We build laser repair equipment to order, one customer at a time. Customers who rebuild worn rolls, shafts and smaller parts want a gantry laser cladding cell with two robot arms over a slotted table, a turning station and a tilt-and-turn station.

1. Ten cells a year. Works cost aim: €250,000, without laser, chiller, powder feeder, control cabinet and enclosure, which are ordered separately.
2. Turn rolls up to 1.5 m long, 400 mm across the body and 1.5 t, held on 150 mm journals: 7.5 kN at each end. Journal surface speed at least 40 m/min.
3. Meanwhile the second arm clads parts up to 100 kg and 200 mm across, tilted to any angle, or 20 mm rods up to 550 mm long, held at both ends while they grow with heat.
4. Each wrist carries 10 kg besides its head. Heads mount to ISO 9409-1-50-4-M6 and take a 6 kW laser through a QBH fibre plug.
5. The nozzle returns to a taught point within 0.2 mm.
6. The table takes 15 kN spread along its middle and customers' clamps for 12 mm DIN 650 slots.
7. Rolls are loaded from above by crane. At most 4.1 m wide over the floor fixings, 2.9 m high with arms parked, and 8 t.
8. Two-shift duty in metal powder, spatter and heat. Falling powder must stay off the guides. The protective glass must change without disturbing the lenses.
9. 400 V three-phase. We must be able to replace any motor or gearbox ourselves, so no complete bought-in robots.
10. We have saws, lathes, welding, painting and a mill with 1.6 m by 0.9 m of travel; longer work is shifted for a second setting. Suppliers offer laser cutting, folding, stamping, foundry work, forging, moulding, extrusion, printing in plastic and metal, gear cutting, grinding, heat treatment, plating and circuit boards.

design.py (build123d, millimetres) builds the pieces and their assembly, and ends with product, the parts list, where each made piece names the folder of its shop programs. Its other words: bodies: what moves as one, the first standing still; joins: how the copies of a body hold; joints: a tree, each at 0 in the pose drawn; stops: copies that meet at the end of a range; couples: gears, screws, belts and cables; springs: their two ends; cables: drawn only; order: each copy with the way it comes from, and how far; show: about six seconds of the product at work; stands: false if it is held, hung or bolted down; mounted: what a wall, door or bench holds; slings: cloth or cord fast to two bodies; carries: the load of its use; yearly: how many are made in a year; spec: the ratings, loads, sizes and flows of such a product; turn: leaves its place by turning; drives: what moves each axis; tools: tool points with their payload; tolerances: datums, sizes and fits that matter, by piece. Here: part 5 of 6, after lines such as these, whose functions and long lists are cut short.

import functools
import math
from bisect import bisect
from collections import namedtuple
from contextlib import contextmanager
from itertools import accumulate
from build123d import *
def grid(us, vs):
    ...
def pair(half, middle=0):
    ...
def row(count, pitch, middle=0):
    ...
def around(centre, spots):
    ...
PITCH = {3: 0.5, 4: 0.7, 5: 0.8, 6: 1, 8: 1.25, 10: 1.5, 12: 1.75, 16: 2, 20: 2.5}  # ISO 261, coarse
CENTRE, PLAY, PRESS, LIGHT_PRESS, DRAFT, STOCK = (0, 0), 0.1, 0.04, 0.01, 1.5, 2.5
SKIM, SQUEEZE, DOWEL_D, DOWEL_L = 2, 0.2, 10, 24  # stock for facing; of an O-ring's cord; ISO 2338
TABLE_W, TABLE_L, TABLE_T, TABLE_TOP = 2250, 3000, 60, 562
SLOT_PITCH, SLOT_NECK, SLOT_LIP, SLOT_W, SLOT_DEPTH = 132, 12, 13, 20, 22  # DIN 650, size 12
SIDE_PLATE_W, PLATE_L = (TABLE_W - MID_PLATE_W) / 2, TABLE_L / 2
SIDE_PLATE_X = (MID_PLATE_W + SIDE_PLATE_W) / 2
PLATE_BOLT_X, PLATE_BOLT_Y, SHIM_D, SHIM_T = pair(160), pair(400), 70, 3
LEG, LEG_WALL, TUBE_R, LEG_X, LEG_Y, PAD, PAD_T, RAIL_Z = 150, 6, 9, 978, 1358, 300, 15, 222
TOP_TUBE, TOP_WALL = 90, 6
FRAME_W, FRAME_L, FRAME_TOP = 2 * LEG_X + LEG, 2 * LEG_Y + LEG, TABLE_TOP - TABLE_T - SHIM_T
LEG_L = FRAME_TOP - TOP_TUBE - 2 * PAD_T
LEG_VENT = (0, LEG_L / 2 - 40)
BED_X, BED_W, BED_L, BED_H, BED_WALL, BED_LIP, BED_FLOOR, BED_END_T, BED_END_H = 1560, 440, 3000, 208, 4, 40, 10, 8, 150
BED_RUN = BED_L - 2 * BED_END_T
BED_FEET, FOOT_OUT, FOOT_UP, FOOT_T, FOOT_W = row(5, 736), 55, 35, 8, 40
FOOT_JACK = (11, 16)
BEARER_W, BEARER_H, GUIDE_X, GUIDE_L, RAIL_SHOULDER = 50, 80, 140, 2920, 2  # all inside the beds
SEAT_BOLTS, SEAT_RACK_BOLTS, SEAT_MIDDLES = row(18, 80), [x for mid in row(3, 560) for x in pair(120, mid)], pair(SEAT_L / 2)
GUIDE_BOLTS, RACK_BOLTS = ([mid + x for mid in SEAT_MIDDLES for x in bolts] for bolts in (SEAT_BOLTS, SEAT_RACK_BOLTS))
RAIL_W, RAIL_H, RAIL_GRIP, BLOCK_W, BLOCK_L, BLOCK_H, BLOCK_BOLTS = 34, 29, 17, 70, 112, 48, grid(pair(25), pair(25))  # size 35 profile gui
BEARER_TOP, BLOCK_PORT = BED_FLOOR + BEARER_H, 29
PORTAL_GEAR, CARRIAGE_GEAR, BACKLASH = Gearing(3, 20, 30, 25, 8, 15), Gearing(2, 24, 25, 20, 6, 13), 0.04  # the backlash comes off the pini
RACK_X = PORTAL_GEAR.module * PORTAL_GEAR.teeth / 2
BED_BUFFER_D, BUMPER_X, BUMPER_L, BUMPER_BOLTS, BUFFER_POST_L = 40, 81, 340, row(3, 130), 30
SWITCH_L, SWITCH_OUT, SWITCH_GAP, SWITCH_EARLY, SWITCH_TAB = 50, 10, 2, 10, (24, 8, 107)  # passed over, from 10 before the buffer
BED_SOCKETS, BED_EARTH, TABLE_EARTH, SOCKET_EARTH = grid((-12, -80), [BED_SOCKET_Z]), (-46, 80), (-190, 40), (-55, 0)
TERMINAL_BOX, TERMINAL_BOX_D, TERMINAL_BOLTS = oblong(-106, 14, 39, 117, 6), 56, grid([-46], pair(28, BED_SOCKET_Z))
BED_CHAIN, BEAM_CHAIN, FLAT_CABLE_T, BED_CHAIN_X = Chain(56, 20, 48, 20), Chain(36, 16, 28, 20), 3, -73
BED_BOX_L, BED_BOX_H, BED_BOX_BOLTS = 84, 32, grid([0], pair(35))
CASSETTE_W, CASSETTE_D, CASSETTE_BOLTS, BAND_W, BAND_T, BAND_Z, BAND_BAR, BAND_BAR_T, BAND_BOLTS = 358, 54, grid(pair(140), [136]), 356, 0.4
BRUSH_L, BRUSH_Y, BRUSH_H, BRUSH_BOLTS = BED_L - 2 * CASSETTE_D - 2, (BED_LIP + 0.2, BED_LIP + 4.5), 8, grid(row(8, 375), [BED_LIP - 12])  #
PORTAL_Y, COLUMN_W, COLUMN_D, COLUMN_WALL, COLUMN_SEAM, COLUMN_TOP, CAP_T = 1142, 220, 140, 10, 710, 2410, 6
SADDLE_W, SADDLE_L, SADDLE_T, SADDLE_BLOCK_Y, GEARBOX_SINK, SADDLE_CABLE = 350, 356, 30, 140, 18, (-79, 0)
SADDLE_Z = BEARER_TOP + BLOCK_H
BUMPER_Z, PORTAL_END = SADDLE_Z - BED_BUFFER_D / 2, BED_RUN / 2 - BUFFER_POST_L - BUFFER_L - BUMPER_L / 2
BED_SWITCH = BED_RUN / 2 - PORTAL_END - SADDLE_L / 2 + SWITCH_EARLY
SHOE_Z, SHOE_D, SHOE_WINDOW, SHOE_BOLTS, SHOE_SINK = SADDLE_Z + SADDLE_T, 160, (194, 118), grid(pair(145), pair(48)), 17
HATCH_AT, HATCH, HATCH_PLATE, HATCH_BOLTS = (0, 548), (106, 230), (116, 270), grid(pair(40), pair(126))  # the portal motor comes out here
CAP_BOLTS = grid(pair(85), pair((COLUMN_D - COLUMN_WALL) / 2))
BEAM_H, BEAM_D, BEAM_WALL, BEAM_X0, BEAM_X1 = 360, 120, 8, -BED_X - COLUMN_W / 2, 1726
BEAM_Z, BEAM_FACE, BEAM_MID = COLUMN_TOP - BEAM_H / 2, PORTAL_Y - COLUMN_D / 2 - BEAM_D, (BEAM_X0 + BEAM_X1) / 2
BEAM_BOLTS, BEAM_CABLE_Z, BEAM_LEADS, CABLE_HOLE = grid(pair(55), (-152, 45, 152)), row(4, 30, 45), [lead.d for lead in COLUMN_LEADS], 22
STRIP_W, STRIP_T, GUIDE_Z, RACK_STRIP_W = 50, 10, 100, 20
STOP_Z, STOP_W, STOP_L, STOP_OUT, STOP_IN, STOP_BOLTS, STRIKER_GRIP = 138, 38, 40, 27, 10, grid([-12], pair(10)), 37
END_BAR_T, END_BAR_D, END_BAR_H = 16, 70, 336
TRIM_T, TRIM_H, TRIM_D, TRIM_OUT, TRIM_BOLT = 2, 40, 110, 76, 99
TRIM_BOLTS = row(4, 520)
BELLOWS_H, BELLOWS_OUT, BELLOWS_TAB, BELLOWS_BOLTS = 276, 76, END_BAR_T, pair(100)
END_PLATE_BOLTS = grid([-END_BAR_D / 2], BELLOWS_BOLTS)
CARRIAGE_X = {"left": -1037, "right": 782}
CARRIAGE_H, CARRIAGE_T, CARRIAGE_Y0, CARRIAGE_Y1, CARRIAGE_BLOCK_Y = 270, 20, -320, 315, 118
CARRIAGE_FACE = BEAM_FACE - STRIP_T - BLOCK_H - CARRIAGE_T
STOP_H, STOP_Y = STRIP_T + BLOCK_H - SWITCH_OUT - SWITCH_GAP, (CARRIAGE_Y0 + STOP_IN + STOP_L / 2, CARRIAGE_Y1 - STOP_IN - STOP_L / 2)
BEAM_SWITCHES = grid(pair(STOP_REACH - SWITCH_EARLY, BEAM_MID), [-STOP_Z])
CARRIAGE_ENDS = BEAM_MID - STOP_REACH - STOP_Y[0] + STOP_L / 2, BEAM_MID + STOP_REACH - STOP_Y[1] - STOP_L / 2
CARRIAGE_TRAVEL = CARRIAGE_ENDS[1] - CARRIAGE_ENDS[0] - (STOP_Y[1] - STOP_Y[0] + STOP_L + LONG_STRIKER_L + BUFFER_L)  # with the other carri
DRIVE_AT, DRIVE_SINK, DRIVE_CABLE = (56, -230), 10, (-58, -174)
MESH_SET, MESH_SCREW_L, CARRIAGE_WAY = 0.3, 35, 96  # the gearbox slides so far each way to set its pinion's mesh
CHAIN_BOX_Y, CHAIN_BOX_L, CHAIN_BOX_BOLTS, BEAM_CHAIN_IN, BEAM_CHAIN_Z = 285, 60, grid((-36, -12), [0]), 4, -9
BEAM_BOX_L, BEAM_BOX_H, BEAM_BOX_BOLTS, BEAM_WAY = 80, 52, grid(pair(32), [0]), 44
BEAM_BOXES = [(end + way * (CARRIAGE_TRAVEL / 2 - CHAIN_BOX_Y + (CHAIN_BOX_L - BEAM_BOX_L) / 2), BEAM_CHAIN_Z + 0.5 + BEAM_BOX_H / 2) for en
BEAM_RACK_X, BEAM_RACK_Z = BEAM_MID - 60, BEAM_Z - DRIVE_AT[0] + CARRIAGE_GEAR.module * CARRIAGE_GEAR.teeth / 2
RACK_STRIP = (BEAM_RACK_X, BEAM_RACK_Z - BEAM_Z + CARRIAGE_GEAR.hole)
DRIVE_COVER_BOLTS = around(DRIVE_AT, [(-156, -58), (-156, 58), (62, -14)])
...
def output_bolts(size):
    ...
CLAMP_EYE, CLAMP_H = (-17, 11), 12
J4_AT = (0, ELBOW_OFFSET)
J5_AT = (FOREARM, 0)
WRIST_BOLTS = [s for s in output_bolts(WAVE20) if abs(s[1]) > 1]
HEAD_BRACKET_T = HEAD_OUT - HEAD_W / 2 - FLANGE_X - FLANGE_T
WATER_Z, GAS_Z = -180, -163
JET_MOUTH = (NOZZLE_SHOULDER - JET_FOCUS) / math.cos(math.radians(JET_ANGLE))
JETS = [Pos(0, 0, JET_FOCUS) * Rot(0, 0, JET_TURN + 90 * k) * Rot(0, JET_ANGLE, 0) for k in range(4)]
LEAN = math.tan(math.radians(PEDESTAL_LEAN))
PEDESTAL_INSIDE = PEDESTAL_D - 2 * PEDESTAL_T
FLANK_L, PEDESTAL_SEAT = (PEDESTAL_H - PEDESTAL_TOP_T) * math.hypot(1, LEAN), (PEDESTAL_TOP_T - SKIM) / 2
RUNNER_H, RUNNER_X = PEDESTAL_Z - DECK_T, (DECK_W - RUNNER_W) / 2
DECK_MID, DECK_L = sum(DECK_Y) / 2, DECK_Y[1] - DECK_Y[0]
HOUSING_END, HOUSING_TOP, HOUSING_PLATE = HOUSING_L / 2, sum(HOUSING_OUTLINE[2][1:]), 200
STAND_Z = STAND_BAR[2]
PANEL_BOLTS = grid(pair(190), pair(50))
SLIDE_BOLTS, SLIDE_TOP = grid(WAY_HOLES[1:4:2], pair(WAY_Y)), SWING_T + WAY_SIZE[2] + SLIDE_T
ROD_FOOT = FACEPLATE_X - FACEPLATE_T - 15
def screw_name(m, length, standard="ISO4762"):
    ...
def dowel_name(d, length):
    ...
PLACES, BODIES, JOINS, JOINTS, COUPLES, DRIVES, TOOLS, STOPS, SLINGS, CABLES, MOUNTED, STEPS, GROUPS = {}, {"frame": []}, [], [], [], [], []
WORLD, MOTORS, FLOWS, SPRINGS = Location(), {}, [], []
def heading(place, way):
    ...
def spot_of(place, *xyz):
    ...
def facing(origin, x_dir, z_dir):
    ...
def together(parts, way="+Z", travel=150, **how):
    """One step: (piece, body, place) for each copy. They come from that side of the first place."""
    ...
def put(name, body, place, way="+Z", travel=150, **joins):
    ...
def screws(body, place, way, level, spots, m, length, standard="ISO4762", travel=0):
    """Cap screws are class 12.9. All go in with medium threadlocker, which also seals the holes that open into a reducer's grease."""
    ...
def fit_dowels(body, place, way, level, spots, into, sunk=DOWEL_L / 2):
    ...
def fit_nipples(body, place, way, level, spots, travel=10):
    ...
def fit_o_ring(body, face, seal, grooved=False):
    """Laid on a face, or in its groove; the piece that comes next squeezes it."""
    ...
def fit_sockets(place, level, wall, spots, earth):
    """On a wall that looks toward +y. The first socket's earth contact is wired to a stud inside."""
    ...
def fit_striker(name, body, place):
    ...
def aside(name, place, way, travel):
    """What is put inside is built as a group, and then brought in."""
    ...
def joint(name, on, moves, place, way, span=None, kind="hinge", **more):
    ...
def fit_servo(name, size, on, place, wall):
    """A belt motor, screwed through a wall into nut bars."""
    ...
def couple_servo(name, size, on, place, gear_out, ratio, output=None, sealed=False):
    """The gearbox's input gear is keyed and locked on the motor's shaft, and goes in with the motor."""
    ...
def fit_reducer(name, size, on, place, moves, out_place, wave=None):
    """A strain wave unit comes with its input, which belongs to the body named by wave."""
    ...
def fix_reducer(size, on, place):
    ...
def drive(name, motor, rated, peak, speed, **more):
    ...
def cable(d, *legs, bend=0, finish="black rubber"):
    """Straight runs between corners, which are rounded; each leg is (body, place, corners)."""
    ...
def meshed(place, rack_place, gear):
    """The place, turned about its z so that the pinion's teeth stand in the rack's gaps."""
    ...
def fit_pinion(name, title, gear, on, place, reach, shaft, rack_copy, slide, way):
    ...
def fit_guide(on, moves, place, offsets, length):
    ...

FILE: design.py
def lay_table():
    legs, top_pads, tube_z = {}, {}, FRAME_TOP - TOP_TUBE / 2
    for x, y in grid(pair(LEG_X), row(3, LEG_Y)):
        foot = put("Leg pad", "frame", Pos(x, y, 0))
        legs[x, y] = put("Leg", "frame", Pos(x, y, PAD_T + LEG_L / 2), weld=foot)
        MOUNTED.append(foot)  # the table stands on grout by its weight; only the beds are anchored
    for x, y in grid(pair(LEG_X), pair(LEG_Y)):
        put("Long rail", "frame", Pos(x, y / 2, RAIL_Z), "+Z", 300, weld=[legs[x, y], legs[x, 0]])
    for y in row(3, LEG_Y):
        put("Cross rail", "frame", Pos(0, y, RAIL_Z), "+Z", 300, weld=[legs[x, y] for x in pair(LEG_X)])
    for (x, y), leg in legs.items():
        top_pads[x, y] = put("Leg pad", "frame", Pos(x, y, PAD_T + LEG_L), weld=leg)
    stringers = []
    for side in (-1, 1):
        place = Pos(side * (FRAME_W - TOP_TUBE) / 2, 0, tube_z)
        stringers.append(put("Top stringer", "frame", place, weld=[top_pads[side * LEG_X, y] for y in row(3, LEG_Y)]))
        for way in ("-Y", "+Y"):
            put("Stringer cap", "frame", place * at(way, sign(way) * (FRAME_L / 2 - TOP_WALL)), weld=stringers[-1])
    for y in pair((FRAME_L - TOP_TUBE) / 2):
        put("Top joist", "frame", Pos(0, y, tube_z), weld=stringers)
    joists = {mid + y: put("Top joist", "frame", Pos(0, mid + y, tube_z), weld=stringers) for mid, y in grid(pair(PLATE_L / 2), PLATE_BOLT_Y)}
    for y, joist in joists.items():
        fit_dowels("frame", WORLD, "+Z", FRAME_TOP, grid(row(3, SIDE_PLATE_X), [y]), joist, TOP_WALL)
    for x, y in grid(row(3, SIDE_PLATE_X), pair(PLATE_L / 2)):
        place = Pos(x, y, TABLE_TOP) * Rot(0, 0, 180 * (x < 0))
        together([("Table shim", "frame", place * Pos(*s, -TABLE_T - SHIM_T)) for s in grid(PLATE_BOLT_X, PLATE_BOLT_Y)], travel=20)
        put("Side plate" if x else "Middle plate", "frame", place)
        screws("frame", place, "-Z", -TABLE_T - SHIM_T - TOP_WALL, grid(PLATE_BOLT_X, PLATE_BOLT_Y), 12, 30, travel=117)
    put("Earth stud", "frame", LEG_STUD, travel=10)


LEG_STUD = Pos(LEG_X, LEG_Y, PAD_T + LEG_L / 2) * at("+Y", LEG / 2, LEG_VENT)


def lay_bed(x):
    """Returns its rack, where that lies, and its buffers."""
    bed = Pos(x, 0, 0)
    floor = put("Bed floor", "frame", bed * Rot(0, 0, 90))
    MOUNTED.append(floor)
    for spot in grid((-GUIDE_X, RACK_X + PORTAL_GEAR.hole, GUIDE_X), SEAT_MIDDLES):
        put("Bearer", "frame", bed * Pos(*spot, BEARER_TOP) * Rot(0, 0, 90), weld=floor)
    sides, feet = [], []
    for wall in (bed * Rot(0, 0, turn) * Pos(0, -BED_W / 2, 0) for turn in (-90, 90)):
        sides.append(put("Bed side", "frame", wall * Pos(0, 0, BED_H), "-Y", weld=floor))
        for along in BED_FEET:
            feet.append(wall * Pos(along, 0, 0) * Rot(0, 0, 180))
            put("Bed foot", "frame", feet[-1], "+Y", weld=sides[-1])
    ends = [bed * Rot(0, 0, turn) * at("-Y", BED_L / 2) for turn in (180, 0)]
    tabs = [bed * Rot(0, 0, turn) * Pos(0, -BED_RUN / 2, SADDLE_Z - SWITCH_GAP - SWITCH_OUT) for turn in (0, 180)]
    posts = [end * Pos(way * BUMPER_X, BUMPER_Z, BED_END_T) for end, way in zip(ends, (-1, 1))]
    for name, end, tab, (turn, way) in zip(("Bed end", "Bed back"), ends, tabs, ((180, "+Z"), (0, "-Z"))):
        post = put("Buffer post", "frame", end * Pos(0, 0, BED_END_T + BUFFER_POST_L / 2) * Rot(0, turn, 0), way, weld=[floor, sides[1]])
        plate = put(name, "frame", end, "-Z", weld=[floor, *sides, post])
        put("Switch tab", "frame", tab, weld=plate)
    together([(screw_name(10, 12, "ISO4026"), "frame", foot * Pos(*FOOT_JACK, 12)) for foot in feet], travel=14)
    for across in pair(GUIDE_X):
        fit_guide("frame", ["portal"] * 2, bed * Pos(across, 0, BEARER_TOP) * Rot(0, 0, 90), pair(SADDLE_BLOCK_Y, PORTAL_Y), 30)
    rack_place = facing((x + RACK_X, 0, BEARER_TOP), (0, -1, 0), (-1, 0, 0))
    rack_copy = put("Bed rack", "frame", rack_place, "+Y")
    screws("frame", rack_place, "+Y", PORTAL_GEAR.width, grid(RACK_BOLTS, [-PORTAL_GEAR.hole]), 8, 40)
    fit_sockets(bed, BED_L / 2, BED_END_T, BED_SOCKETS, BED_EARTH)
    put("Terminal box", "frame", ends[1] * Pos(0, 0, BED_END_T), travel=110)
    screws("frame", ends[1], "+Z", BED_END_T + 4, TERMINAL_BOLTS, 5, 12)
    put("Earth stud", "frame", bed * at("+Y", BED_L / 2, TABLE_EARTH), travel=10)
    buffers = []
    for post, tab in zip(posts, tabs):
        buffers.append(put("Bed buffer", "frame", post * Pos(0, 0, BUFFER_POST_L), travel=20))
        put("Limit switch", "frame", tab * Pos(0, BED_SWITCH, 0), travel=SWITCH_L)
    return rack_copy, rack_place, buffers


PORTAL_RANGE = list(pair(PORTAL_END, -PORTAL_Y))
CARRIAGE_RANGE = {"left": [CARRIAGE_ENDS[0] - CARRIAGE_X["left"] + run for run in (0, CARRIAGE_TRAVEL)],
                  "right": [CARRIAGE_ENDS[1] - CARRIAGE_X["right"] - run for run in (CARRIAGE_TRAVEL, 0)]}


def fit_chain(fixed, chain, moving, bolts):
    """Each is (piece, body, place). The moving box is screwed on once its slide is there."""
    together([fixed, chain, moving])
    screws(*fixed[1:], "+Z", 4, bolts, 5, 12)


def bed_chain_at(x):
    return facing((x + BED_CHAIN_X, -BED_BOX_L / 2, BED_FLOOR + BED_CHAIN.h / 2), (0, -1, 0), (0, 0, 1))


def beam_chain_at(side):
    way, (x, _) = {"left": (1, BEAM_BOXES[0]), "right": (-1, BEAM_BOXES[1])}[side]
    return facing((x + way * BEAM_BOX_L / 2, BEAM_FACE - BEAM_CHAIN_IN - BEAM_CHAIN.w / 2, BEAM_Z + BEAM_CHAIN_Z + BEAM_CHAIN.h / 2), (way, 0, 0), (0, 0, 1))


def lay_column(side, x):
    rack_copy, rack_place, buffers = lay_bed(x)
    foot, name = Pos(x, PORTAL_Y, 0), side + " portal"
    box = foot * at("-Z", SHOE_Z - GEARBOX_SINK)
    output, seat = meshed(box, rack_place, PORTAL_GEAR), box * Pos(0, 0, -PLANET_L)
    fit_chain(("Bed plug box", "frame", Pos(x + BED_CHAIN_X, 0, BED_FLOOR)), ("Bed chain", "frame", bed_chain_at(x)),
              ("Saddle plug box", "portal", foot * Pos(BED_CHAIN_X, 0, SADDLE_Z)), BED_BOX_BOLTS)
    with aside("saddle", foot, "+Z", 200):
        put("Saddle", "portal", foot * Pos(0, 0, SADDLE_Z))
        bumper = put("Bumper", "portal", foot * Pos(BUMPER_X, 0, BUMPER_Z), "-Z")
        screws("portal", foot, "+Z", SHOE_Z - 13, grid([BUMPER_X], BUMPER_BOLTS), 12, 35)
        fit_nipples("portal", foot, "+Z", SHOE_Z, SADDLE_GREASE)
        _, shaft = together([("Portal gearbox", "portal", box), ("Portal gearbox output", name + " pinion", output)], "-Z")
        screws("portal", foot, "-Z", SADDLE_Z, PLANET_BOLTS, 8, 25)
        fit_pinion(name, "Portal pinion", PORTAL_GEAR, "portal", output, PLANET_SHAFT - 1, shaft, rack_copy, "portal", "+Z")
        motor = couple_servo(name, SERVO_1500, "portal", seat, shaft, 30, name + " pinion")
    screws("portal", foot, "+Z", SHOE_Z - 10, [s for b in SADDLE_BLOCKS for s in around(b, BLOCK_BOLTS)], 8, 30)
    screws("portal", foot, "+Z", SHOE_Z - 6, around((BED_CHAIN_X, 0), BED_BOX_BOLTS), 5, 35)
    with aside("column", foot, "+Z", 400):
        shoe = put("Column shoe", "portal", foot * Pos(0, 0, SHOE_Z))
        column = put("Column foot", "portal", foot, weld=shoe)
        put("Column", "portal", foot, weld=column)
        for turn in (0, 180):
            put("Gusset", "portal", foot * Rot(0, 0, turn) * at("-Y", 0, (COLUMN_W / 2, BED_H)), "+X", weld=[shoe, column])
        put("Column cap", "portal", foot * Pos(0, 0, COLUMN_TOP - CAP_T))
        screws("portal", foot, "+Z", COLUMN_TOP, CAP_BOLTS, 5, 16)
    screws("portal", foot, "+Z", BED_H - SHOE_SINK, SHOE_BOLTS, 16, 50)
    hatch = foot * at("+X", COLUMN_W / 2, HATCH_AT)
    put("Column hatch", "portal", hatch, travel=20)
    screws("portal", hatch, "+Z", TRIM_T, HATCH_BOLTS, 5, 10, "ISO7380")
    for band, turn in (("Front band", 180), ("Rear band", 0)):
        place, end = foot * Rot(0, 0, turn) * Pos(0, SHOE_D / 2, SHOE_Z), Pos(x, 0, 0) * Rot(0, 0, turn) * at("-Y", BED_L / 2)
        cloth, cassette = together([(band, "portal", place), ("Cover cassette", "frame", end)])
        JOINS.append([cloth, cassette, "glue"])  # the band's end is bonded to a sprung spool, which turns and winds it up
        SLINGS.append([cloth, "frame", "portal"])
        screws("frame", end, "-Z", 0, CASSETTE_BOLTS, 5, 16, "ISO7380")
        screws("portal", place, "+Z", BAND_BAR_T, grid(BAND_BOLTS, [BAND_BAR / 2]), 6, 16, travel=45)
    for turn in (-90, 90):
        lip = Pos(x, 0, BED_H) * Rot(0, 0, turn) * Pos(0, -BED_W / 2, 0)
        put("Brush strip", "frame", lip, travel=20)
        screws("frame", lip, "+Z", TRIM_T, BRUSH_BOLTS, 5, 10, "ISO7380")
    if side == "left":
        drive("portal", motor, 7600, 15000, 333)  # one motor is named for both columns': 2 x 4.77 N m x 30 x 0.8 / 30 mm
        STOPS.extend({"joint": "portal", "at": end, "between": [bumper, pad]} for end, pad in zip(PORTAL_RANGE, buffers))


def lay_portal():
    joint("portal", "frame", "portal", Pos(-BED_X - GUIDE_X, PORTAL_Y, BEARER_TOP + RAIL_H / 2), "+Y", PORTAL_RANGE, "slide")
    for side, x in zip(CARRIAGE_X, pair(BED_X)):
        lay_column(side, x)
    face = Pos(0, BEAM_FACE, BEAM_Z)
    end_bars = [face * Pos(BEAM_MID, 0, 0) * Rot(0, turn, 0) * Pos((BEAM_X0 - BEAM_X1 + END_BAR_T) / 2, 0, 0) for turn in (0, 180)]
    with aside("beam", face, "-Y", 200):
        beam = put("Beam", "portal", face)
        for spot in around((BEAM_MID, 0), grid(SEAT_MIDDLES, pair(GUIDE_Z))):
            put("Beam strip", "portal", face * at("-Y", -STRIP_T, spot), weld=beam)
        for spot in around(RACK_STRIP, grid(SEAT_MIDDLES, [0])):
            put("Rack strip", "portal", face * at("-Y", -STRIP_T, spot), weld=beam)
        for place in end_bars:
            put("End bar", "portal", place, "-Y", weld=beam)
    screws("portal", face, "-Y", BEAM_D - BEAM_WALL, [s for x in pair(BED_X) for s in around((x, 0), BEAM_BOLTS)], 10, 20)
    for x, (z, lead) in grid(pair(BED_X), list(zip(BEAM_CABLE_Z, BEAM_LEADS))):
        put(f"Grommet {lead}", "portal", face * at("-Y", BEAM_D - BEAM_WALL, (x, z)), travel=20, press=beam)
    for spot in BEAM_SWITCHES:
        put("Limit switch", "portal", face * at("-Y", 0, spot), travel=SWITCH_L)
    strikers = [fit_striker("Striker", "portal", place * at("+X", END_BAR_T / 2, (-STOP_OUT, z))) for place, z in zip(end_bars, pair(STOP_Z))]
    blocks = [(side + " carriage", x + y - BEAM_MID) for side, x in CARRIAGE_X.items() for y in pair(CARRIAGE_BLOCK_Y)]
    for z in pair(GUIDE_Z):
        fit_guide("portal", [b for b, _ in blocks], face * at("-Y", -STRIP_T, (BEAM_MID, z)), [x for _, x in blocks], 25)
    rack_place = facing((BEAM_RACK_X, BEAM_FACE - STRIP_T, BEAM_RACK_Z), (1, 0, 0), (0, 0, -1))
    rack_copy = put("Beam rack", "portal", rack_place, "+Y")
    screws("portal", rack_place, "+Y", CARRIAGE_GEAR.width, grid(RACK_BOLTS, [-CARRIAGE_GEAR.hole]), 8, 35)
    for side, striker, spot, end in zip(CARRIAGE_X, strikers, BEAM_BOXES, pair(CHAIN_BOX_Y)):  # each chain lies on the rack's back
        fit_chain(("Beam plug box", "portal", face * at("-Y", 0, spot)), (side.title() + " beam chain", "portal", beam_chain_at(side)),
                  ("Carriage plug box", side + " carriage", arm_frames(side)[0] * Pos(0, end, -CARRIAGE_T)), BEAM_BOX_BOLTS)
        lay_carriage(side, rack_copy, rack_place, striker)
    owners = ["portal", "left carriage", "right carriage", "portal"]
    for k, name in enumerate(("Left bellows", "Middle bellows", "Right bellows")):
        SLINGS.append([put(name, owners[max(k, 1)], Pos(BELLOWS_SPANS[k][0], BEAM_FACE - BELLOWS_OUT, BEAM_Z), "-Y"), *owners[k:k + 2]])
        for x, out, seat, body in zip(BELLOWS_SPANS[k], (-1, 1), BELLOWS_SEATS[k], owners[k:]):
            screws(body, Pos(0, 0, BEAM_Z), "-Y", seat - 2, grid([x + out * BELLOWS_TAB / 2], BELLOWS_BOLTS), 5, 10, "ISO7380")
    for x, turn in grid(TRIM_MIDDLES, (0, 180)):
        place = face * Pos(x, -TRIM_OUT, 0) * Rot(0, turn, 0) * Pos(0, 0, BEAM_H / 2 + TRIM_T)
        put("Beam trim", "portal", place)
        screws("portal", place, "+Z", 0, grid(TRIM_BOLTS, [TRIM_BOLT]), 5, 10, "ISO7380")
    for end in end_bars:
        place = end * at("-X", -END_BAR_T / 2)
        put("Beam end plate", "portal", place, travel=20)
        screws("portal", place, "+Z", TRIM_T, END_PLATE_BOLTS, 5, 10, "ISO7380")


def arm_frames(side):
    q = POSE[side]
    steps = [facing((CARRIAGE_X[side], CARRIAGE_FACE, BEAM_Z), (0, 0, -1), (0, -1, 0)), Rot(0, 0, q[0]), Pos(J2_OFFSET, 0, J2_OUT) * Rot(0, q[1], 0),
             Pos(0, 0, LOWER_ARM) * Rot(0, q[2], 0), Pos(0, 0, ELBOW_OFFSET) * Rot(q[3], 0, 0), Pos(FOREARM, 0, 0) * Rot(0, q[4], 0), Rot(q[5], 0, 0)]
    return list(accumulate(steps, lambda a, b: a * b))


def arm_bodies(side):
    return [f"{side} {link}" for link in ("carriage", "turret", "lower arm", "elbow", "forearm", "wrist", "head")]


def lay_carriage(side, rack_copy, rack_place, striker):
    face, body, (outer, other) = arm_frames(side)[0], side + " carriage", {"left": (0, "right"), "right": (1, "left")}[side]
    joint(body, "portal", body, face * Pos(GUIDE_Z, 0, -CARRIAGE_T - BLOCK_H + RAIL_H / 2), "+Y", CARRIAGE_RANGE[side], "slide",
          after={other + " carriage": CARRIAGE_RANGE[other][1 - outer]})
    with aside("carriage", face, "+Z", 150):
        fit_dowels(body, face, "+Z", 0, BASE_DOWELS, put("Carriage", body, face))
        fit_nipples(body, face, "+Z", 0, CARRIAGE_GREASE)
        for end, (y, way) in enumerate(zip(STOP_Y, ("-Y", "+Y"))):
            stop = face * Pos(STOP_Z, y, -CARRIAGE_T)
            put("Stop block", body, stop, "-Z")
            screws(body, stop, "+Z", CARRIAGE_T - 6.5, STOP_BOLTS, 6, 25)
            nose = stop * at(way, sign(way) * STOP_L / 2, STOP_HOLE)
            if end == outer:
                STOPS.append({"joint": body, "at": CARRIAGE_RANGE[side][outer], "between": [put("Buffer", body, nose, travel=20), striker]})
            elif side == "left":
                put("Buffer", body, nose, travel=20)
            else:
                fit_striker("Long striker", body, nose)
    screws(body, face, "+Z", -10, [s for b in CARRIAGE_BLOCKS for s in around(b, BLOCK_BOLTS)], 8, 20)
    screws(body, face, "+Z", -6, around((0, pair(CHAIN_BOX_Y)[outer]), CHAIN_BOX_BOLTS), 5, 25)
    box = face * at("-Z", -DRIVE_SINK, DRIVE_AT)
    output, seat = meshed(box, rack_place, CARRIAGE_GEAR), box * at("+X", -HYPOID_20.ahead, (0, -40))
    with aside("carriage drive", face, "+Z", 150):
        _, shaft = together([("Carriage gearbox", body, box), ("Carriage gearbox output", body + " pinion", output)])
        fit_pinion(body, "Carriage pinion", CARRIAGE_GEAR, body, output, CARRIAGE_T + BLOCK_H - DRIVE_SINK - 1, shaft, rack_copy, body, "-Z")
        motor = couple_servo(body, SERVO_1000, body, seat, shaft, 20, body + " pinion")
    screws(body, face, "+X", DRIVE_AT[0] + HYPOID_20.behind + MESH_SCREW_L, [(DRIVE_AT[1], -DRIVE_SINK / 2)], 6, MESH_SCREW_L, "ISO4026", travel=45)
    screws(body, box, "-Z", -EAR_T, HYPOID_20.bolts, HYPOID_20.m, 16)
    put("Drive cover" if side == "left" else "Pale drive cover", body, face)
    screws(body, face, "+Z", 4, DRIVE_COVER_BOLTS, 5, 12)
    drive(body, motor, 2200, 4500, 400)  # 3.18 N m x 20 x 0.85 / 24 mm


def lay_turret(side):
    (f0, f1, *_), (carriage, turret, *_) = arm_frames(side), arm_bodies(side)
    fit_dowels(turret, f1, "+Z", TURRET_Z1, SHOULDER_DOWELS, put("Turret plate", turret, f1))
    put("Shoulder", turret, f1)
    screws(turret, f1, "-Z", TURRET_Z0 + RECESS + 13, SHOULDER_BOLTS, 12, 40)
    pin = put("J1 stop", turret, f1 * at("-Z", TURRET_Z0, (J1_STOP_R, 0)), travel=25)
    seat, motor_at = at("-Z", TURRET_Z0 + RECESS), f1 * at("-Z", TURRET_Z1, J1_MOTOR, 180)
    fit_o_ring(turret, f1 * at("-Z", TURRET_Z0 + RECESS, J1_MOTOR), BORE_RING)
    _, output = fit_reducer("J1 reducer", RV50C, turret, f1 * seat, carriage, f0 * seat)
    fit_nipples(turret, f1, "+Z", TURRET_Z0 + RECESS, J1_PORTS, 40)
    base = put("Arm base", carriage, f0, "-Z")
    dog = put(dowel_name(*J1_DOG), carriage, f0 * at("-X", BASE_LUG_X + J1_DOG[1], (0, GUIDE_AT)), travel=70, press=base)
    STOPS.extend({"joint": side + " J1", "at": end, "between": [pin, dog]} for end in pair(J1_END, -POSE[side][0]))
    screws(carriage, f0, "-Z", 10.5, output_bolts(RV50C), 10, 20)
    guide_at = f0 * at("-X", BASE_LUG_X, (0, GUIDE_AT))
    guide = put("Hose guide", carriage, guide_at)
    screws(carriage, guide_at, "+Z", 30, grid(GUIDE_SCREWS, [0]), 6, 40)
    put("Guide tube", carriage, guide_at * Pos(0, 0, GUIDE_H), press=guide)
    drive(side + " J1", couple_servo(side + " J1", SERVO_1000, turret, motor_at, output, 200, sealed=True), 490, 1225, 175)
    put("J1 motor cap", turret, f1 * Pos(0, 0, TURRET_Z1), "+Z", 300)
    put("Cable guard", turret, f1 * Pos(0, 0, TURRET_Z1))
    screws(turret, f1, "+Z", TURRET_Z1 + 4, J1_CAP_BOLTS + GUARD_BOLTS, 5, 12)


def lay_shoulder(side):
    (_, f1, f2, *_), (_, turret, lower, *_) = arm_frames(side), arm_bodies(side)
    shoulder, seat = f1 * Pos(J2_OFFSET, 0, J2_OUT), at("-Y", J2_SEAT)
    motor_at = shoulder * at("-Y", SHOULDER_Y1, turn=90)
    fit_o_ring(turret, shoulder * seat, J2_RING)
    _, output = fit_reducer("J2 reducer", RV60N, turret, shoulder * seat, lower, f2 * seat * Rot(0, 0, 90))
    fit_nipples(turret, shoulder, "+Y", SHOULDER_Y1, J2_PORTS)
    fit_o_ring(lower, f2 * at("-Y", J2_FACE), BORE_RING, grooved=True)
    drive(side + " J2", couple_servo(side + " J2", SERVO_1500, turret, motor_at, output, -141, sealed=True), 535, 1500, 200)
    board = f1 * at("+Y", SHOULDER_Y1, BOARD_AT)
    together([("Board spacer", turret, board * Pos(*s, 0)) for s in BOARD_HOLES])
    put("Encoder board", turret, board * Pos(0, 0, SPACER_L))
    screws(turret, board, "+Z", SPACER_L + BOARD_T, BOARD_HOLES, 3, 16)
    put("Turret junction", turret, f1, "+Y")
    screws(turret, f1, "+Y", SHOULDER_Y1 + 8, TURRET_BLOCK_BOLTS, 4, 16)
    put("Turret hood", turret, f1, "+Y", 220)
    screws(turret, f1, "+Y", SHOULDER_Y1 + 4, HOOD_BOLTS, 5, 12)


LOWER_TURN, INNER_CLAMP = facing((0, 0, 0), (0, 0, 1), (0, 1, 0)), at("+Z", INNER_SEAT_Z, INNER_SEAT, INNER_TURN)


def close_hub(body, place, hub, washer, cap, length):
    spot, floor = (hub.at, 0), hub.face - HUB_FLOOR
    put(washer, body, place * at("-Z", floor, spot), travel=80)
    screws(body, place, "-Z", floor - HUB_RING_T, around(spot, output_bolts(hub.reducer)), hub.reducer.out_m, length)
    put(cap, body, place * at("-Z", hub.rim, spot))
    screws(body, place, "-Z", floor - 4, [spot], 5, 16)

def fit_belt(name, on, place, way, level, motor_spot, far_spot, motor, far_pulley, far_body, far_shaft):
    """A small pulley on the motor, the far pulley, and the belt between them."""
    near, far = place * at(way, level, motor_spot), place * at(way, level, far_spot)
    wheels = [put("Small pulley", name + " rotor", near, travel=40, clamp=motor[1]), put(far_pulley, far_body, far, travel=40, clamp=far_shaft)]
    loop = put(name[-2:] + " belt", on, facing(near.position, far.position - near.position, heading(near, "+Z")), travel=40)
    COUPLES.append({"follows": name + " rotor", "drive": far_body, "between": wheels, "belt": loop})


def fit_wave(name, on, place, wave, output):
    joint(name + " wave", on, name + " wave", place, "+Z")
    COUPLES.append({"follows": name + " wave", "drive": name, "ratio": -50, "between": [wave, output], "unit": True})


def lay_elbow(side):
    (_, _, f2, f3, f4, *_), (_, _, lower, elbow, forearm, *_) = arm_frames(side), arm_bodies(side)
    link = f2 * LOWER_TURN
    put("Lower arm", lower, link, "-Z")
    seat, motor_at, deck = at("-Y", 0), f3 * at("-Y", ELBOW_Y1), f3 * Pos(0, ELBOW_Y1, 0)
    with aside("elbow", f3, "+Y", 150):
        put("Elbow", elbow, f3)
        fit_nipples(elbow, f3, "-X", ELBOW_BACK, J3_NIPPLES)
        fit_o_ring(elbow, f3 * seat, J3_RING)
        case, output = fit_reducer("J3 reducer", RV25N, elbow, f3 * seat, lower, f2 * Pos(0, 0, LOWER_ARM) * seat * Rot(0, 0, 90))
        fit_o_ring(lower, f3 * at("-Y", J3_FACE), BORE_RING, grooved=True)
        put("Dust seal", elbow, f3 * at("-Y", ELBOW_Y0), press=case)
        drive(side + " J3", couple_servo(side + " J3", SERVO_1000, elbow, motor_at, output, -108, sealed=True), 245, 612, 200)
        put("J3 motor cover", elbow, deck, "+Y")
        put("Elbow junction", elbow, deck, "+Y")
        screws(elbow, deck, "+Y", 4, ELBOW_BLOCK_BOLTS, 5, 12)
        put("Elbow plug", elbow, f3 * at("-Y", PLUG_SINK - BARREL_R, ELBOW_PLUG), travel=40)
        put("Junction cover", elbow, deck, "+Y")
        screws(elbow, deck, "+Y", 4, J3_COVER_BOLTS + JUNCTION_BOLTS, 5, 12)
        name, barrel, seat = side + " J4", f3 * at("+X", J4_SEAT, J4_AT), at("+X", J4_SEAT)
        _, output, wave = fit_reducer("J4 reducer", WAVE25, elbow, barrel, forearm, f4 * seat, name + " wave")
        fit_wave(name, elbow, barrel, wave, output)
        motor = fit_servo(name, SERVO_200, elbow, f3 * at("-X", LUG_X, J4_MOTOR), LUG_X - BARREL_X0)
        put("J4 motor can", elbow, f3 * Pos(LUG_X, 0, 0), "+X")
        screws(elbow, f3, "+X", LUG_X + 4, J4_CAN_BOLTS, 4, 12)
        fit_belt(name, elbow, f3, "-X", LUG_X - SERVO_200.reach + PULLEY_W + 1, J4_MOTOR, J4_AT, motor, "J4 pulley", name + " wave", wave)
        drive(name, motor, 39, 98, 430)  # 0.64 N m x 50 / 30 x 50 x 0.74
        put("J4 liner", elbow, f3 * Pos(0, *J4_AT), "-X", 130)
        screws(elbow, f3, "-X", BARREL_X0 - 3, around(J4_AT, LINER_BOLTS), 4, 10)
        cover = put("Elbow cover", elbow, f3, "-X")
        screws(elbow, f3, "-X", BARREL_X0 - 4, ELBOW_COVER_BOLTS, 4, 12)
        put("Hose funnel", elbow, f3 * at("-X", ELBOW_COVER_X + 6, J4_AT), glue=cover)
    close_hub(lower, link, HUBS[1], "J3 hub ring", "Elbow cap", 30)


def lay_wrist(side):
    (*_, f4, f5, f6), (*_, forearm, wrist, head) = arm_frames(side), arm_bodies(side)
    j5, j6, cross = side + " J5", side + " J6", side + " cross shaft"
    put("Forearm", forearm, f4, "+X")
    screws(forearm, f4, "+X", FOREARM_BAY[0], output_bolts(WAVE25), WAVE25.out_m, 25)
    motors = [fit_servo(name, SERVO_200, forearm, f4 * at("-Y", FOREARM_FLOOR, (x, 0)), FOREARM_FLOOR - FOREARM_WEB) for name, x in ((j5, J5_MOTOR), (j6, J6_MOTOR))]
    seat, centre = f4 * at("+Y", FOREARM_FLOOR, J5_AT), f5 * at("-Y", 0)
    with aside("J5 reducer", f4, "+Y", 150):
        _, output, wave = fit_reducer("Wrist reducer", None, forearm, seat, wrist, f5 * at("+Y", FOREARM_FLOOR), j5 + " wave")
        bearing = lambda z, way: together([("Ball bearing inner", cross, centre * Pos(0, 0, z)), ("Ball bearing outer", j5 + " wave", centre * Pos(0, 0, z))], way, 40)
        with aside("cross shaft", f4, "+Y", 100):
            shaft = put("Cross shaft", cross, centre)
            first = bearing(CROSS_BEARINGS[0], "-Z")
            mitre = put("Mitre pinion", cross, centre, "-Z", 40, clamp=shaft)
        for inner, outer in (first, bearing(CROSS_BEARINGS[1], "+Z")):  # each goes home on its shoulders, which set the mitre gears' mesh
            JOINS.extend([[inner, shaft, "press"], [outer, wave, "press"]])
    fix_reducer(WAVE20, forearm, seat)
    fit_wave(j5, forearm, seat, wave, output)
    joint(cross, forearm, cross, centre * Pos(0, 0, CROSS_BEARINGS[0]), "+Z")
    fit_belt(j5, forearm, f4, "-Y", BELT_PLANES[0], (J5_MOTOR, 0), J5_AT, motors[0], "J5 pulley", j5 + " wave", wave)
    fit_belt(j6, forearm, f4, "-Y", BELT_PLANES[1], (J6_MOTOR, 0), J5_AT, motors[1], "J6 pulley", cross, shaft)
    put("Belt cover", forearm, f4, "-Y")
    screws(forearm, f4, "-Y", FOREARM_WEB - 17, BELT_COVER_BOLTS, 4, 25)
    screws(forearm, f4, "-Y", FOREARM_WEB - DISC_GRIP, WRIST_DISC_BOLTS, 4, 30)
    put("Forearm lid", forearm, f4, "+Y")
    screws(forearm, f4, "+Y", FOREARM_FLOOR + 4, MOTOR_COVER_BOLTS, 4, 12)
    housing = put("Wrist", wrist, f5, "+Y")
    screws(wrist, f5, "+Y", WRIST_SINK, WRIST_BOLTS, 4, 30)
    seat = f5 * at("+X", WRIST_X1)
    with aside("J6 reducer", f5, "+X", 80):
        _, output, wave = fit_reducer("Wrist reducer", None, wrist, seat, head, f6 * at("+X", WRIST_X1), j6 + " wave")
        wheel = put("Mitre wheel", j6 + " wave", f5 * at("+X", 0), "-Z", 40, clamp=wave)
    fix_reducer(WAVE20, wrist, seat)
    fit_wave(j6, wrist, seat, wave, output)
    COUPLES.append({"follows": cross, "drive": j6 + " wave", "ratio": -1, "between": [mitre, wheel], "unit": True})  # it also turns once with each turn of J5
    put("Wrist liner", wrist, f5 * at("+X", WRIST_X0), "-Z", 110, glue=housing)
    drive(j5, motors[0], 33, 73, 430)  # the reducer's rating; the motor gives 39
    drive(j6, motors[1], 30, 73, 630, **{"with": j5})  # 0.64 N m x 40 / 30 x 50 x 0.71


def lay_head(side):
    f6, head = arm_frames(side)[6], side + " head"
    face, axis = f6 * at("+X", FLANGE_X), f6 * Pos(HEAD_OUT, 0, 0) * Rot(180, 0, 0)
    flange = put("Tool flange", head, face)
    screws(head, face, "+Z", FLANGE_T - 5, FLANGE_BOLTS, 4, 12)
    put("Dowel", head, face * Pos(*TOOL_DOWEL, 1), press=flange)
    put("Head bracket", head, face * Pos(0, 0, FLANGE_T))
    screws(head, face, "+Z", FLANGE_T + HEAD_BRACKET_T - 8, TOOL_BOLTS, 6, 12)
    with aside("head", f6, "+X", 100):
        body = put("Head body", head, axis)
        for spot in HEAD_DOWELS:
            put("Dowel", head, axis * at("-X", 7 - HEAD_W / 2, spot), travel=20, press=body)
        for name, z in (("Focus lens", FOCUS_Z), ("Collimating lens", FOCUS_Z + LENS_T + LENS_GAP)):
            put(name, head, axis * Pos(0, 0, z))
            put("Lens spacer", head, axis * Pos(0, 0, z + LENS_T))
        put("Lens O-ring", head, axis * Pos(0, 0, SPIGOT_Z - LENS_RING[1] * (1 - SQUEEZE) / 2))
        put("Collimator", head, axis)
        fit_o_ring(head, axis * Pos(0, 0, RECEIVER_Z), BORE_RING)
        together([("Fibre receiver", head, axis), ("Fibre plug", head, axis * Pos(0, 0, COLLIMATOR_TOP))])
        screws(head, axis, "+Z", RECEIVER_FLANGE, HEAD_BOLTS, 3, 25)
        with aside("drawer", axis, "+X", 80):
            drawer = put("Window drawer", head, axis * facing((HEAD_W / 2 + DRAWER_FRONT, 0, DRAWER_Z), (0, -1, 0), (-1, 0, 0)))
            put("Cover glass", head, axis * Pos(0, 0, DRAWER_Z + GLASS_Z))
            put("Glass seal", head, axis * Pos(0, 0, DRAWER_Z + GLASS_Z + GLASS_T), press=drawer)
            put("Drawer knob", head, axis * at("+X", HEAD_W / 2 + DRAWER_FRONT, (0, DRAWER_Z)), travel=10)
        screws(head, axis, "+X", HEAD_W / 2 + DRAWER_FRONT, [(0, DRAWER_Z + DRAWER_BOLT)], 4, 12)
        put("Pool camera", head, axis, "+X")
        screws(head, axis, "+X", HEAD_W / 2 + 6, CAMERA_BOLTS, 4, 12)
        with aside("nozzle", axis, "-Z", 50):
            jacket = put("Nozzle jacket", head, axis)
            nozzle = put("Nozzle", head, axis, "-Z", 50, solder=jacket)  # hard silver solder, 650 C; a worn nozzle is changed as this unit
            for jet in JETS:
                put("Powder tube", head, axis * jet * Pos(0, 0, JET_MOUTH - TUBE_IN), travel=TUBE_IN + 2, solder=nozzle)
        for spot in HEAD_BOLTS:
            put("Washer M3", head, axis * at("-Z", HEAD_Z0 - 8, spot), "+X" if spot[0] > 0 else "-X", 20)
        screws(head, axis, "-Z", HEAD_Z0 - 8.5, HEAD_BOLTS, 3, 16, travel=110)
        for way in SIDES:
            screws(head, axis, way, sign(way) * (HEAD_BORE / 2 - CENTRING + 12), [(0, CENTRING_Z)], 4, 12, "ISO4026")
    screws(head, face, "-Z", FLANGE_T, BRACKET_BOLTS, 5, 20)
    FLOWS.append({"of": "water", "bar": 4, "in": spot_of(axis, 0, 14, WATER_Z), "out": spot_of(axis, 0, -14, WATER_Z), "bore": 2})
    FLOWS.append({"of": "water", "bar": 4, **{mouth: spot_of(axis, GALLERY[0], y, GALLERY[1]) for mouth, y in zip(("in", "out"), pair(HEAD_W / 2 - 1))}, "bore": 3})
    FLOWS.append({"of": "argon", "bar": 0.5, "in": spot_of(axis, 14, 0, GAS_Z), "out": spot_of(axis, 0, 0, NOZZLE_TIP + 1), "bore": 4})
    TOOLS.append({"on": nozzle, "at": spot_of(axis, 0, 0, NOZZLE_TIP), "payload_kg": 10})


def lay_arm(side):
    frames, bodies = arm_frames(side), arm_bodies(side)
    # Each axis's own range; within it the controller keeps links and head off each other, the beam and the work
    limits = [pair(J1_END), (-105, 150), (-190, 170), (-155, 155), (-135, 135), (-205, 205)]
    seats = [Pos(0, 0, BASE_H / 2), Pos(0, J2_FACE / 2, 0), Pos(0, J3_FACE / 2, 0), Pos(J4_SEAT + WAVE25.height / 2, 0, 0), Pos(0, J5_FACE, 0), Pos(FLANGE_X, 0, 0)]
    for k, way in enumerate(("+Z", "+Y", "+Y", "+X", "+Y", "+X")):
        joint(f"{side} J{k + 1}", bodies[k], bodies[k + 1], frames[k + 1] * seats[k], way, [end - POSE[side][k] for end in limits[k]])
    with aside("turret", frames[0], "+Z", 30):
        lay_turret(side)
    screws(bodies[0], frames[0], "+Z", BASE_FOOT_T, BASE_BOLTS, 16, 35)
    lay_shoulder(side)
    with aside("arm", frames[2], "-Y", 30):
        for lay in (lay_elbow, lay_wrist, lay_head):
            lay(side)
    close_hub(bodies[2], frames[2] * LOWER_TURN, HUBS[0], "J2 hub ring", "Shoulder cap", 35)
    for clamp in [*(at("-Z", z, (x, y), 180 * (x > 100)) for x, y, z in CLAMP_SEATS), INNER_CLAMP]:
        seat = frames[2] * LOWER_TURN * clamp
        put("Cable clamp", bodies[2], seat)
        screws(bodies[2], seat, "+Z", CLAMP_H, [CENTRE], 5, 20)
    put("Earth stud", bodies[2], frames[2] * LOWER_TURN * at("+Z", INNER_SEAT_Z, ARM_EARTH), travel=10)
    wire_arm(side)


@contextmanager
def on_table(name, spots, grip):
    """What is put inside is built aside, and screwed to T-nuts in the table."""
    for x, y in sorted(spots, key=lambda s: -s[1]):
        put("T-nut", "frame", Pos(x, y, TABLE_TOP - SLOT_LIP), "-Y", y + TABLE_L / 2 + 20)
    with aside(name, WORLD, "+Z", 20):
        yield
    screws("frame", WORLD, "+Z", TABLE_TOP + grip, spots, 10, grip + 20)


@contextmanager
def on_pedestal(y, back, housing, feet):
    """Gives the place of the lathe's axis and the housing, which is built aside and screwed on from below."""
    floor, axis = Pos(LATHE_X, y, TABLE_TOP + PEDESTAL_Z), Pos(LATHE_X, y, LATHE_Z)
    faces = [put(name, "frame", floor * at("-Y", level), "+Y", weld=feet) for name, level in (("Pedestal face", -PEDESTAL_INSIDE / 2), (back, PEDESTAL_D / 2))]
    rise = (PEDESTAL_H - PEDESTAL_TOP_T) / 2
    middle = Pos(PEDESTAL_FOOT - rise * LEAN - PEDESTAL_T / 2 * math.hypot(1, LEAN), 0, rise)
    flanks = [put("Pedestal flank", "frame", floor * Rot(0, 0, turn) * middle * facing((0, 0, 0), (-LEAN, 0, 1), (1, 0, LEAN)), weld=faces) for turn in (0, 180)]
    put("Pedestal top", "frame", floor * Pos(0, 0, PEDESTAL_H - PEDESTAL_SEAT), weld=faces + flanks)
    with aside(housing.lower(), axis, "+Z", 20):
        stock = put(housing, "frame", axis)
        fit_dowels("frame", axis, "-Z", -HOUSING_DROP, HOUSING_DOWELS, stock)
        yield axis * facing((0, 0, 0), (1, 0, 0), (0, 1, 0)), stock
    screws("frame", floor, "-Z", PEDESTAL_H - PEDESTAL_TOP_T, HOUSING_BOLTS, 12, 35)


def lay_headstock():
    holes = [(LATHE_X + x, HEADSTOCK_Y + y + math.copysign(SKID_PAD_HOLE, y)) for x, y in grid(STOCK_BOLT_X, SKID_PAD_Y)]
    with on_table("headstock", holes, PEDESTAL_Z - SKID_H):
        skids = []
        for x in STOCK_BOLT_X:
            under = Pos(LATHE_X + x, HEADSTOCK_Y, TABLE_TOP)
            pads = [put("Skid pad", "frame", under * Pos(0, y, 0) * Rot(0, 0, 180 * (y < 0))) for y in SKID_PAD_Y]
            skids.append(put("Skid", "frame", under * Pos(0, sum(SKID_Y) / 2, PEDESTAL_Z - SKID_H / 2) * Rot(0, 0, 90), weld=pads))
        for y, pad in zip(SKID_PAD_Y, pads):  # both stocks are keyed to the same slot
            put("Slot tenon", "frame", under * Pos(0, y, 0) * Rot(0, 0, 180 * (y < 0)) * Pos(*PAD_TENON), "-Z", 20, press=pad)
        cones = []
        with on_pedestal(HEADSTOCK_Y, "Pedestal back", "Spindle housing", skids) as (axis, housing):
            for way, z in (("-Z", FRONT_SEAT - HOUSING_END), ("+Z", HOUSING_END - REAR_SEAT)):
                cup, cone = together([("Bearing cup", "frame", axis * at(way, z)), ("Bearing cone", "spindle", axis * at(way, z))])
                JOINS.append([cup, housing, "press"])
                cones.append(cone)
            put("Spindle seal", "frame", axis * at("-Z", 9 - HOUSING_END), press=housing)
            fit_nipples("frame", Pos(axis.position), "+Z", HOUSING_TOP, [SPINDLE_GREASE])
        floor = Pos(LATHE_X, HEADSTOCK_Y, TABLE_TOP + PEDESTAL_Z)
        fit_sockets(floor, PEDESTAL_D / 2, PEDESTAL_T, [PEDESTAL_SOCKET], PEDESTAL_EARTH)
        put("Grommet 15", "frame", floor * at("+Y", PEDESTAL_D / 2, PEDESTAL_LEAD), travel=20, press="Pedestal back-1")
        turning = axis * Rot(0, 0, -JAW_TURN)
        spindle = put("Spindle", "spindle", turning, "-Z", 300, press=cones)
        put("Locknut", "spindle", axis * Pos(0, 0, HOUSING_END - REAR_SEAT + TAPER_W))
        put("Spindle key", "spindle", turning, "+X", 20, press=spindle)
        box, seat = axis * Pos(0, 0, HOUSING_END), axis * at("-Z", HOUSING_END + SPINDLE_BOX_L, turn=45)
        _, output = together([("Spindle gearbox", "frame", box), ("Spindle gearbox output", "spindle", turning * Pos(0, 0, HOUSING_END))])
        screws("frame", box, "+Z", 15, SPINDLE_BOX_BOLTS, 10, 30)
        joint("spindle", "frame", "spindle", axis, "+Z")
        drive("spindle", couple_servo("spindle", SERVO_3000, "frame", seat, output, -30), 250, 700, 600)
        back = turning * at("-Z", CHUCK_BACK)
        together([("Chuck", "spindle", back)] + [("Chuck jaw", "spindle", back * Rot(0, 0, 120 * k) * Pos(0, 0, CHUCK_L)) for k in range(3)])
        screws("spindle", back, "+Z", CHUCK_L - 20, CHUCK_BOLTS, 16, 150)
    put("Work shaft", "spindle", back * Pos(0, 0, CHUCK_L))


FEED_TURNS = QUILL_SEAT * 360 / PITCH[20]


def lay_tailstock():
    under = Pos(LATHE_X, TAILSTOCK_Y + DECK_MID, TABLE_TOP)
    with on_table("tailstock", around((LATHE_X, TAILSTOCK_Y + DECK_MID), grid(STOCK_BOLT_X, RUNNER_BOLTS)), RUNNER_GRIP):
        deck = put("Tail deck", "frame", under * Pos(0, -DECK_MID, RUNNER_H))
        runners = [put("Tail runner", "frame", under * Rot(0, 0, turn) * Pos(RUNNER_X, 0, 0), "-Z", weld=deck) for turn in (0, 180)]
        for y in pair((DECK_L - DECK_T) / 2):
            put("Tail apron", "frame", under * Pos(0, y, 0), "-Z", weld=[deck, *runners])
        for y in RUNNER_TENONS:
            put("Slot tenon", "frame", under * Pos(STOCK_BOLT_X[1], y, 0), "-Z", 20, press=runners[0])
        with on_pedestal(TAILSTOCK_Y, "Pedestal face", "Quill housing", deck) as (axis, housing):
            sleeve = put("Quill sleeve", "frame", axis, press=housing)
            with aside("quill", axis, "+Z", 220):
                quill = put("Quill", "quill", axis)
                nut = put("Feed nut", "quill", axis * Pos(0, 0, QUILL_Y), "-Z", press=quill)
                centre = put("Live centre", "quill", axis * Pos(0, 0, QUILL_Y + QUILL_L), press=quill)  # wedged in its self-holding taper
            screws("frame", axis, "+X", QUILL_D / 2 + 13, [(0, QUILL_KEY_Y)], 8, 16, "ISO4026", travel=30)
            screws("frame", axis, "+X", QUILL_D / 2 + 21, [(0, QUILL_KEY_Y)], 8, 8, "ISO4026", travel=30)  # locks the key screw
        feed = put("Feed screw", "feed screw", axis, "-Z", 200)
        cap = axis * at("-Z", -HOUSING_END)
        put("Tail cap", "frame", cap, travel=220)
        screws("frame", axis, "+Z", HOUSING_END - TAIL_CAP_SINK, TAIL_CAP_BOLTS, 8, 180)
        collar = cap * Pos(0, 0, TAIL_CAP_T + PLAY)
        put("Thrust collar", "feed screw", collar, travel=180)
        screws("feed screw", collar, "+X", (TAIL_JOURNAL - 0.06) / 2 + 6, [(0, 20)], 6, 6, "ISO4026")
        hub = axis * at("+X", QUILL_CLAMP_X, QUILL_CLAMP)
        lever = put("Clamp lever", "quill clamp", hub, travel=40)
    joint("quill clamp", "frame", "quill clamp", hub * Pos(0, 0, -25), "+Z", [0, 90], "screw", pitch=PITCH[10], holds_by=[lever, sleeve])
    joint("feed screw", "frame", "feed screw", cap * Pos(0, 0, 30), "+Z", [EJECT_AT * 360 / PITCH[20], FEED_TURNS], after={"quill clamp": 90})
    joint("quill", "frame", "quill", axis * Pos(0, 0, HOUSING_END), "+Z", [EJECT_AT, QUILL_SEAT], "slide")  # without the work it runs on to the end of its keyway
    COUPLES.append({"follows": "quill", "drive": "feed screw", "ratio": PITCH[20] / 360, "between": [nut, feed]})
    STOPS.extend([{"joint": "quill", "at": EJECT_AT, "between": [centre, feed]}, {"joint": "quill", "at": QUILL_SEAT, "between": [centre, "Work shaft-1"]}])


POST = facing((TILT_X, TILT_Y, TILT_Z), (0, 1, 0), (-1, 0, 0))
SWING = POST * Rot(0, 0, TILT_POSE)


def lay_stand():
    table = Pos(0, 0, TABLE_TOP)
    hood = put("Stand hood", "frame", table)
    ribs = [put("Stand rib", "frame", table * at("-Y", y), "-Y", weld=hood) for y in pair((POST_W - POST_T) / 2, TILT_Y)]
    ends = [put(name, "frame", table * at("-Y", y), way, weld=hood) for name, y, way in (("Stand end", STAND_Y[0] + STAND_T, "+Z"), ("Stand back", STAND_Y[1], "-Z"))]
    for x in STAND_BAR_X:
        put("Stand bar", "frame", table * Pos(x, TILT_Y, 0), "-Z", weld=ends + ribs)
    edges = [put("Post edge", "frame", table * Pos(sum(POST_X) / 2, y, STAND_H), weld=hood) for y in pair((POST_W - POST_T) / 2, TILT_Y)]
    faces = [put(name, "frame", at("+X", x, (TILT_Y, TILT_Z)), way, weld=[hood, *edges]) for name, x, way in (("Post face", POST_X[0], "-Z"), ("Post back", POST_X[1] - POST_T, "+Z"))]
    put("Post cap", "frame", Pos(sum(POST_X) / 2, TILT_Y, POST_TOP - POST_T), weld=faces)
    fit_sockets(table, STAND_Y[1], STAND_T, [STAND_SOCKET], STAND_EARTH)
    put("Tilt housing", "frame", POST, travel=200)
    screws("frame", POST, "-Z", TILT_BACK - POST_T, TILT_BOLTS, 12, 30)
    put("Grommet 10", "frame", POST * at("-Z", TILT_BACK - POST_T, TILT_LEAD), travel=20, press=faces[1])
    seat, motor_at = Pos(0, 0, -RV100C.height), POST * Pos(*TILT_MOTOR, TILT_BACK)
    fit_o_ring("frame", POST * seat * Pos(*TILT_MOTOR), BORE_RING)
    _, output = fit_reducer("Tilt reducer", RV100C, "frame", POST * seat, "swing arm", SWING * seat)
    fit_nipples("frame", POST, "-Z", -RV100C.height, TILT_PORTS, 90)
    joint("tilt", "frame", "swing arm", POST * Pos(0, 0, -RV100C.height / 2), "+Z", pair(180, -TILT_POSE), after={"left J1": -35})  # the left arm swings clear first
    drive("tilt", couple_servo("tilt", SERVO_1500, "frame", motor_at, output, 210, sealed=True), 800, 2000, 50)  # 4.77 N m x 210 x 0.8


def lay_positioner():
    body = "swing arm"
    with on_table("positioner", [(x + STAND_BAR_HOLE[0], y) for x, y in grid(STAND_BAR_X, pair(STAND_BAR_HOLE[1], TILT_Y))], STAND_Z):
        lay_stand()
        with aside("swing arm", SWING, "+Z", 100):
            arm = put("Swing arm", body, SWING)
            for way, x in zip(("-X", "+X"), SWING_X):
                put("Swing cap", body, SWING * at(way, x - sign(way) * SWING_CAP, (0, SWING_T / 2)), weld=arm)
            for y in pair(WAY_Y):
                put("Slide way", body, SWING * Pos(0, y, SWING_T), weld=arm)
            put("Grommet 8", body, SWING * at("-Z", 0), travel=20, press=arm)
        screws(body, SWING, "+Z", SWING_WALL, output_bolts(RV100C), RV100C.out_m, 25)
        put("Swing panel", body, SWING * Pos(0, 0, SWING_T))
        screws(body, SWING, "+Z", SWING_T + TRIM_T, PANEL_BOLTS, 5, 10, "ISO7380")
        box = SWING * facing((BOX_X0 + BOX_FACE_T, 0, TURN_Z), (0, 0, 1), (-1, 0, 0))
        seat = box * at("+X", -HYPOID_80.ahead, (0, -40))
        with aside("end box", SWING, "+Z", 150):
            with aside("turn drive", SWING, "+X", 150):
                _, output = together([("Turn gearbox", body, box), ("Turn gearbox output", "faceplate", box)])
                drive("turn", couple_servo("turn", SERVO_1000, body, seat, output, 80), 150, 300, 70)
            put("End box", body, SWING, "-X")
            screws(body, box, "-Z", -EAR_T, HYPOID_80.bolts, HYPOID_80.m, 20)
        screws(body, SWING, "-Z", SWING_T - SWING_WALL, BOX_BOLTS, 8, 20, travel=90)
        put("Box lid", body, SWING * at("+X", SWING_X[1] - BOX_LID), travel=20)
        screws(body, SWING, "+X", SWING_X[1], LID_BOLTS, 5, 10, "ISO7380")
        joint("turn", body, "faceplate", box, "+Z", [-360, 360])
        plate = box * Pos(0, 0, BOX_X0 + BOX_FACE_T - FACEPLATE_X)
        put("Faceplate", "faceplate", plate)
        screws("faceplate", plate, "+Z", FACEPLATE_T - 9, FACEPLATE_BOLTS, 8, 20)
        put("Small chuck", "faceplate", plate * Pos(0, 0, FACEPLATE_T))
        screws("faceplate", plate, "+Z", FACEPLATE_T + COLLET_L - 10, COLLET_BOLTS, 6, 40)
        put("Work rod", "faceplate", SWING * at("-X", ROD_FOOT, (0, TURN_Z)))
        clamp_at = SWING * Pos(0, 0, TURN_Z)
        with aside("tail slide", SWING, "-X", 50):
            put("Tail bracket", body, SWING)
            *toggle, centre, spring = together([("Toggle clamp", body, clamp_at), ("Toggle plunger", "plunger", clamp_at), ("Toggle point", "point", clamp_at),
                                                ("Point spring", "plunger", clamp_at * at("+X", POINT_BACK - SPRING_FITTED))], "-X", 200)
            screws(body, clamp_at, "+Z", -21, TOGGLE_BOLTS, 5, 12)
            put("Tail slide", body, SWING * Pos(0, 0, SLIDE_TOP), "-Z")
            screws(body, SWING, "-Z", SLIDE_TOP - SLIDE_T, BRACKET_FEET, 8, 25)
        screws(body, SWING, "+Z", SLIDE_TOP, SLIDE_BOLTS, 8, 20)
    joint("plunger", body, "plunger", clamp_at * Pos(BRACKET_X[1], 0, 0), "+X", [-TOGGLE_STROKE, 0], "slide", holds_by=toggle)
    STOPS.extend({"joint": "plunger", "at": end, "between": toggle} for end in (-TOGGLE_STROKE, 0))
    joint("point", "plunger", "point", clamp_at * Pos(POINT_NOSE - 10, 0, 0), "+X", [-POINT_GIVE, 0], "slide")
    STOPS.extend([{"joint": "point", "at": -POINT_GIVE, "between": [centre, toggle[1]]}, {"joint": "point", "at": 0, "between": [centre, "Work rod-1"]}])
    SPRINGS.append({"copy": spring, "from": ["plunger", spot_of(clamp_at, POINT_BACK - SPRING_FITTED, 0, 0)], "to": ["point", spot_of(clamp_at, POINT_BACK, 0, 0)]})


# Supplies, all from the cabinet, which is left out; its emergency stop circuit removes torque from every drive and drops the brakes:
#   400 V three-phase from 19 servo drives: 3 kW 9 A, 1.5 kW 5 A, 1 kW 3.5 A, 200 W 1 A rated, three times that at peak
#   24 V brakes, 12 A in all, one safety output a motor;  24 V sensors and cameras, 2 A;  5 V encoders, 0.15 A each, from their drives
# Each rail has its breaker or fuse in the cabinet. The sockets bear 40 A, against the spindle motor's peak of 27.
# Beds, table, headstock, positioner and lower arms have earth studs with leads of their own; portal, carriages, turrets, elbows and forearms
#   are earthed by the core of a motor that is screwed to them. Wrists and heads carry only the camera's 24 V PELV.
# The two sockets of each bed feed: its portal motor (drives X1, X2); both limit switches of its bed and the beam's on its side (safety inputs);
#   its carriage motor (Y1, Y2); and two arm harnesses (six drives of that arm's controller, camera input), which end at the turret's junction.
# That junction feeds J1, J2, the encoder board, the inner arm cable (J3) and the outer arm cable (J4, J5, J6, pool camera).
# The spindle, tilt and turn motors (drives S, A, C) are fed by the sockets on the backs of headstock and positioner.
# Every motor lead is one hybrid cable for power, earth, brake and encoder, and ends in a keyed plug.
# Between the plug boxes of each long axis the cores run as flat cables in an energy chain, bent to 9 thicknesses or more.
# The fibre's receiver bridges the contact rings of its plug, and so closes the laser's interlock loop, which runs inside the fibre's sheath.
# The powder, gas and water lines, which run from the hose guides to the heads' ports, and the fibre, which hangs from overhead, belong to the feeder, chiller and laser
def plug(size, side):
    """A lead's last corners: along the motor's chamfered edge, and across into its socket."""
    edge = 0.41 * size.flange
    return [(-edge, side * edge, 7 - size.length), (-edge, side * 8, 7 - size.length)]


def wire_chain(place, size, travel, ahead, fixed, moving):
    """One of the flat cables that lie in an energy chain."""
    turn = (travel / 2 + size.spare + ahead) / 2 + size.r
    cable(FLAT_CABLE_T, (fixed, place, [(0, 0, 0), (turn, 0, 0), (turn, 0, 2 * size.r)]), (moving, place, [(ahead, 0, 2 * size.r)]), bend=size.r)
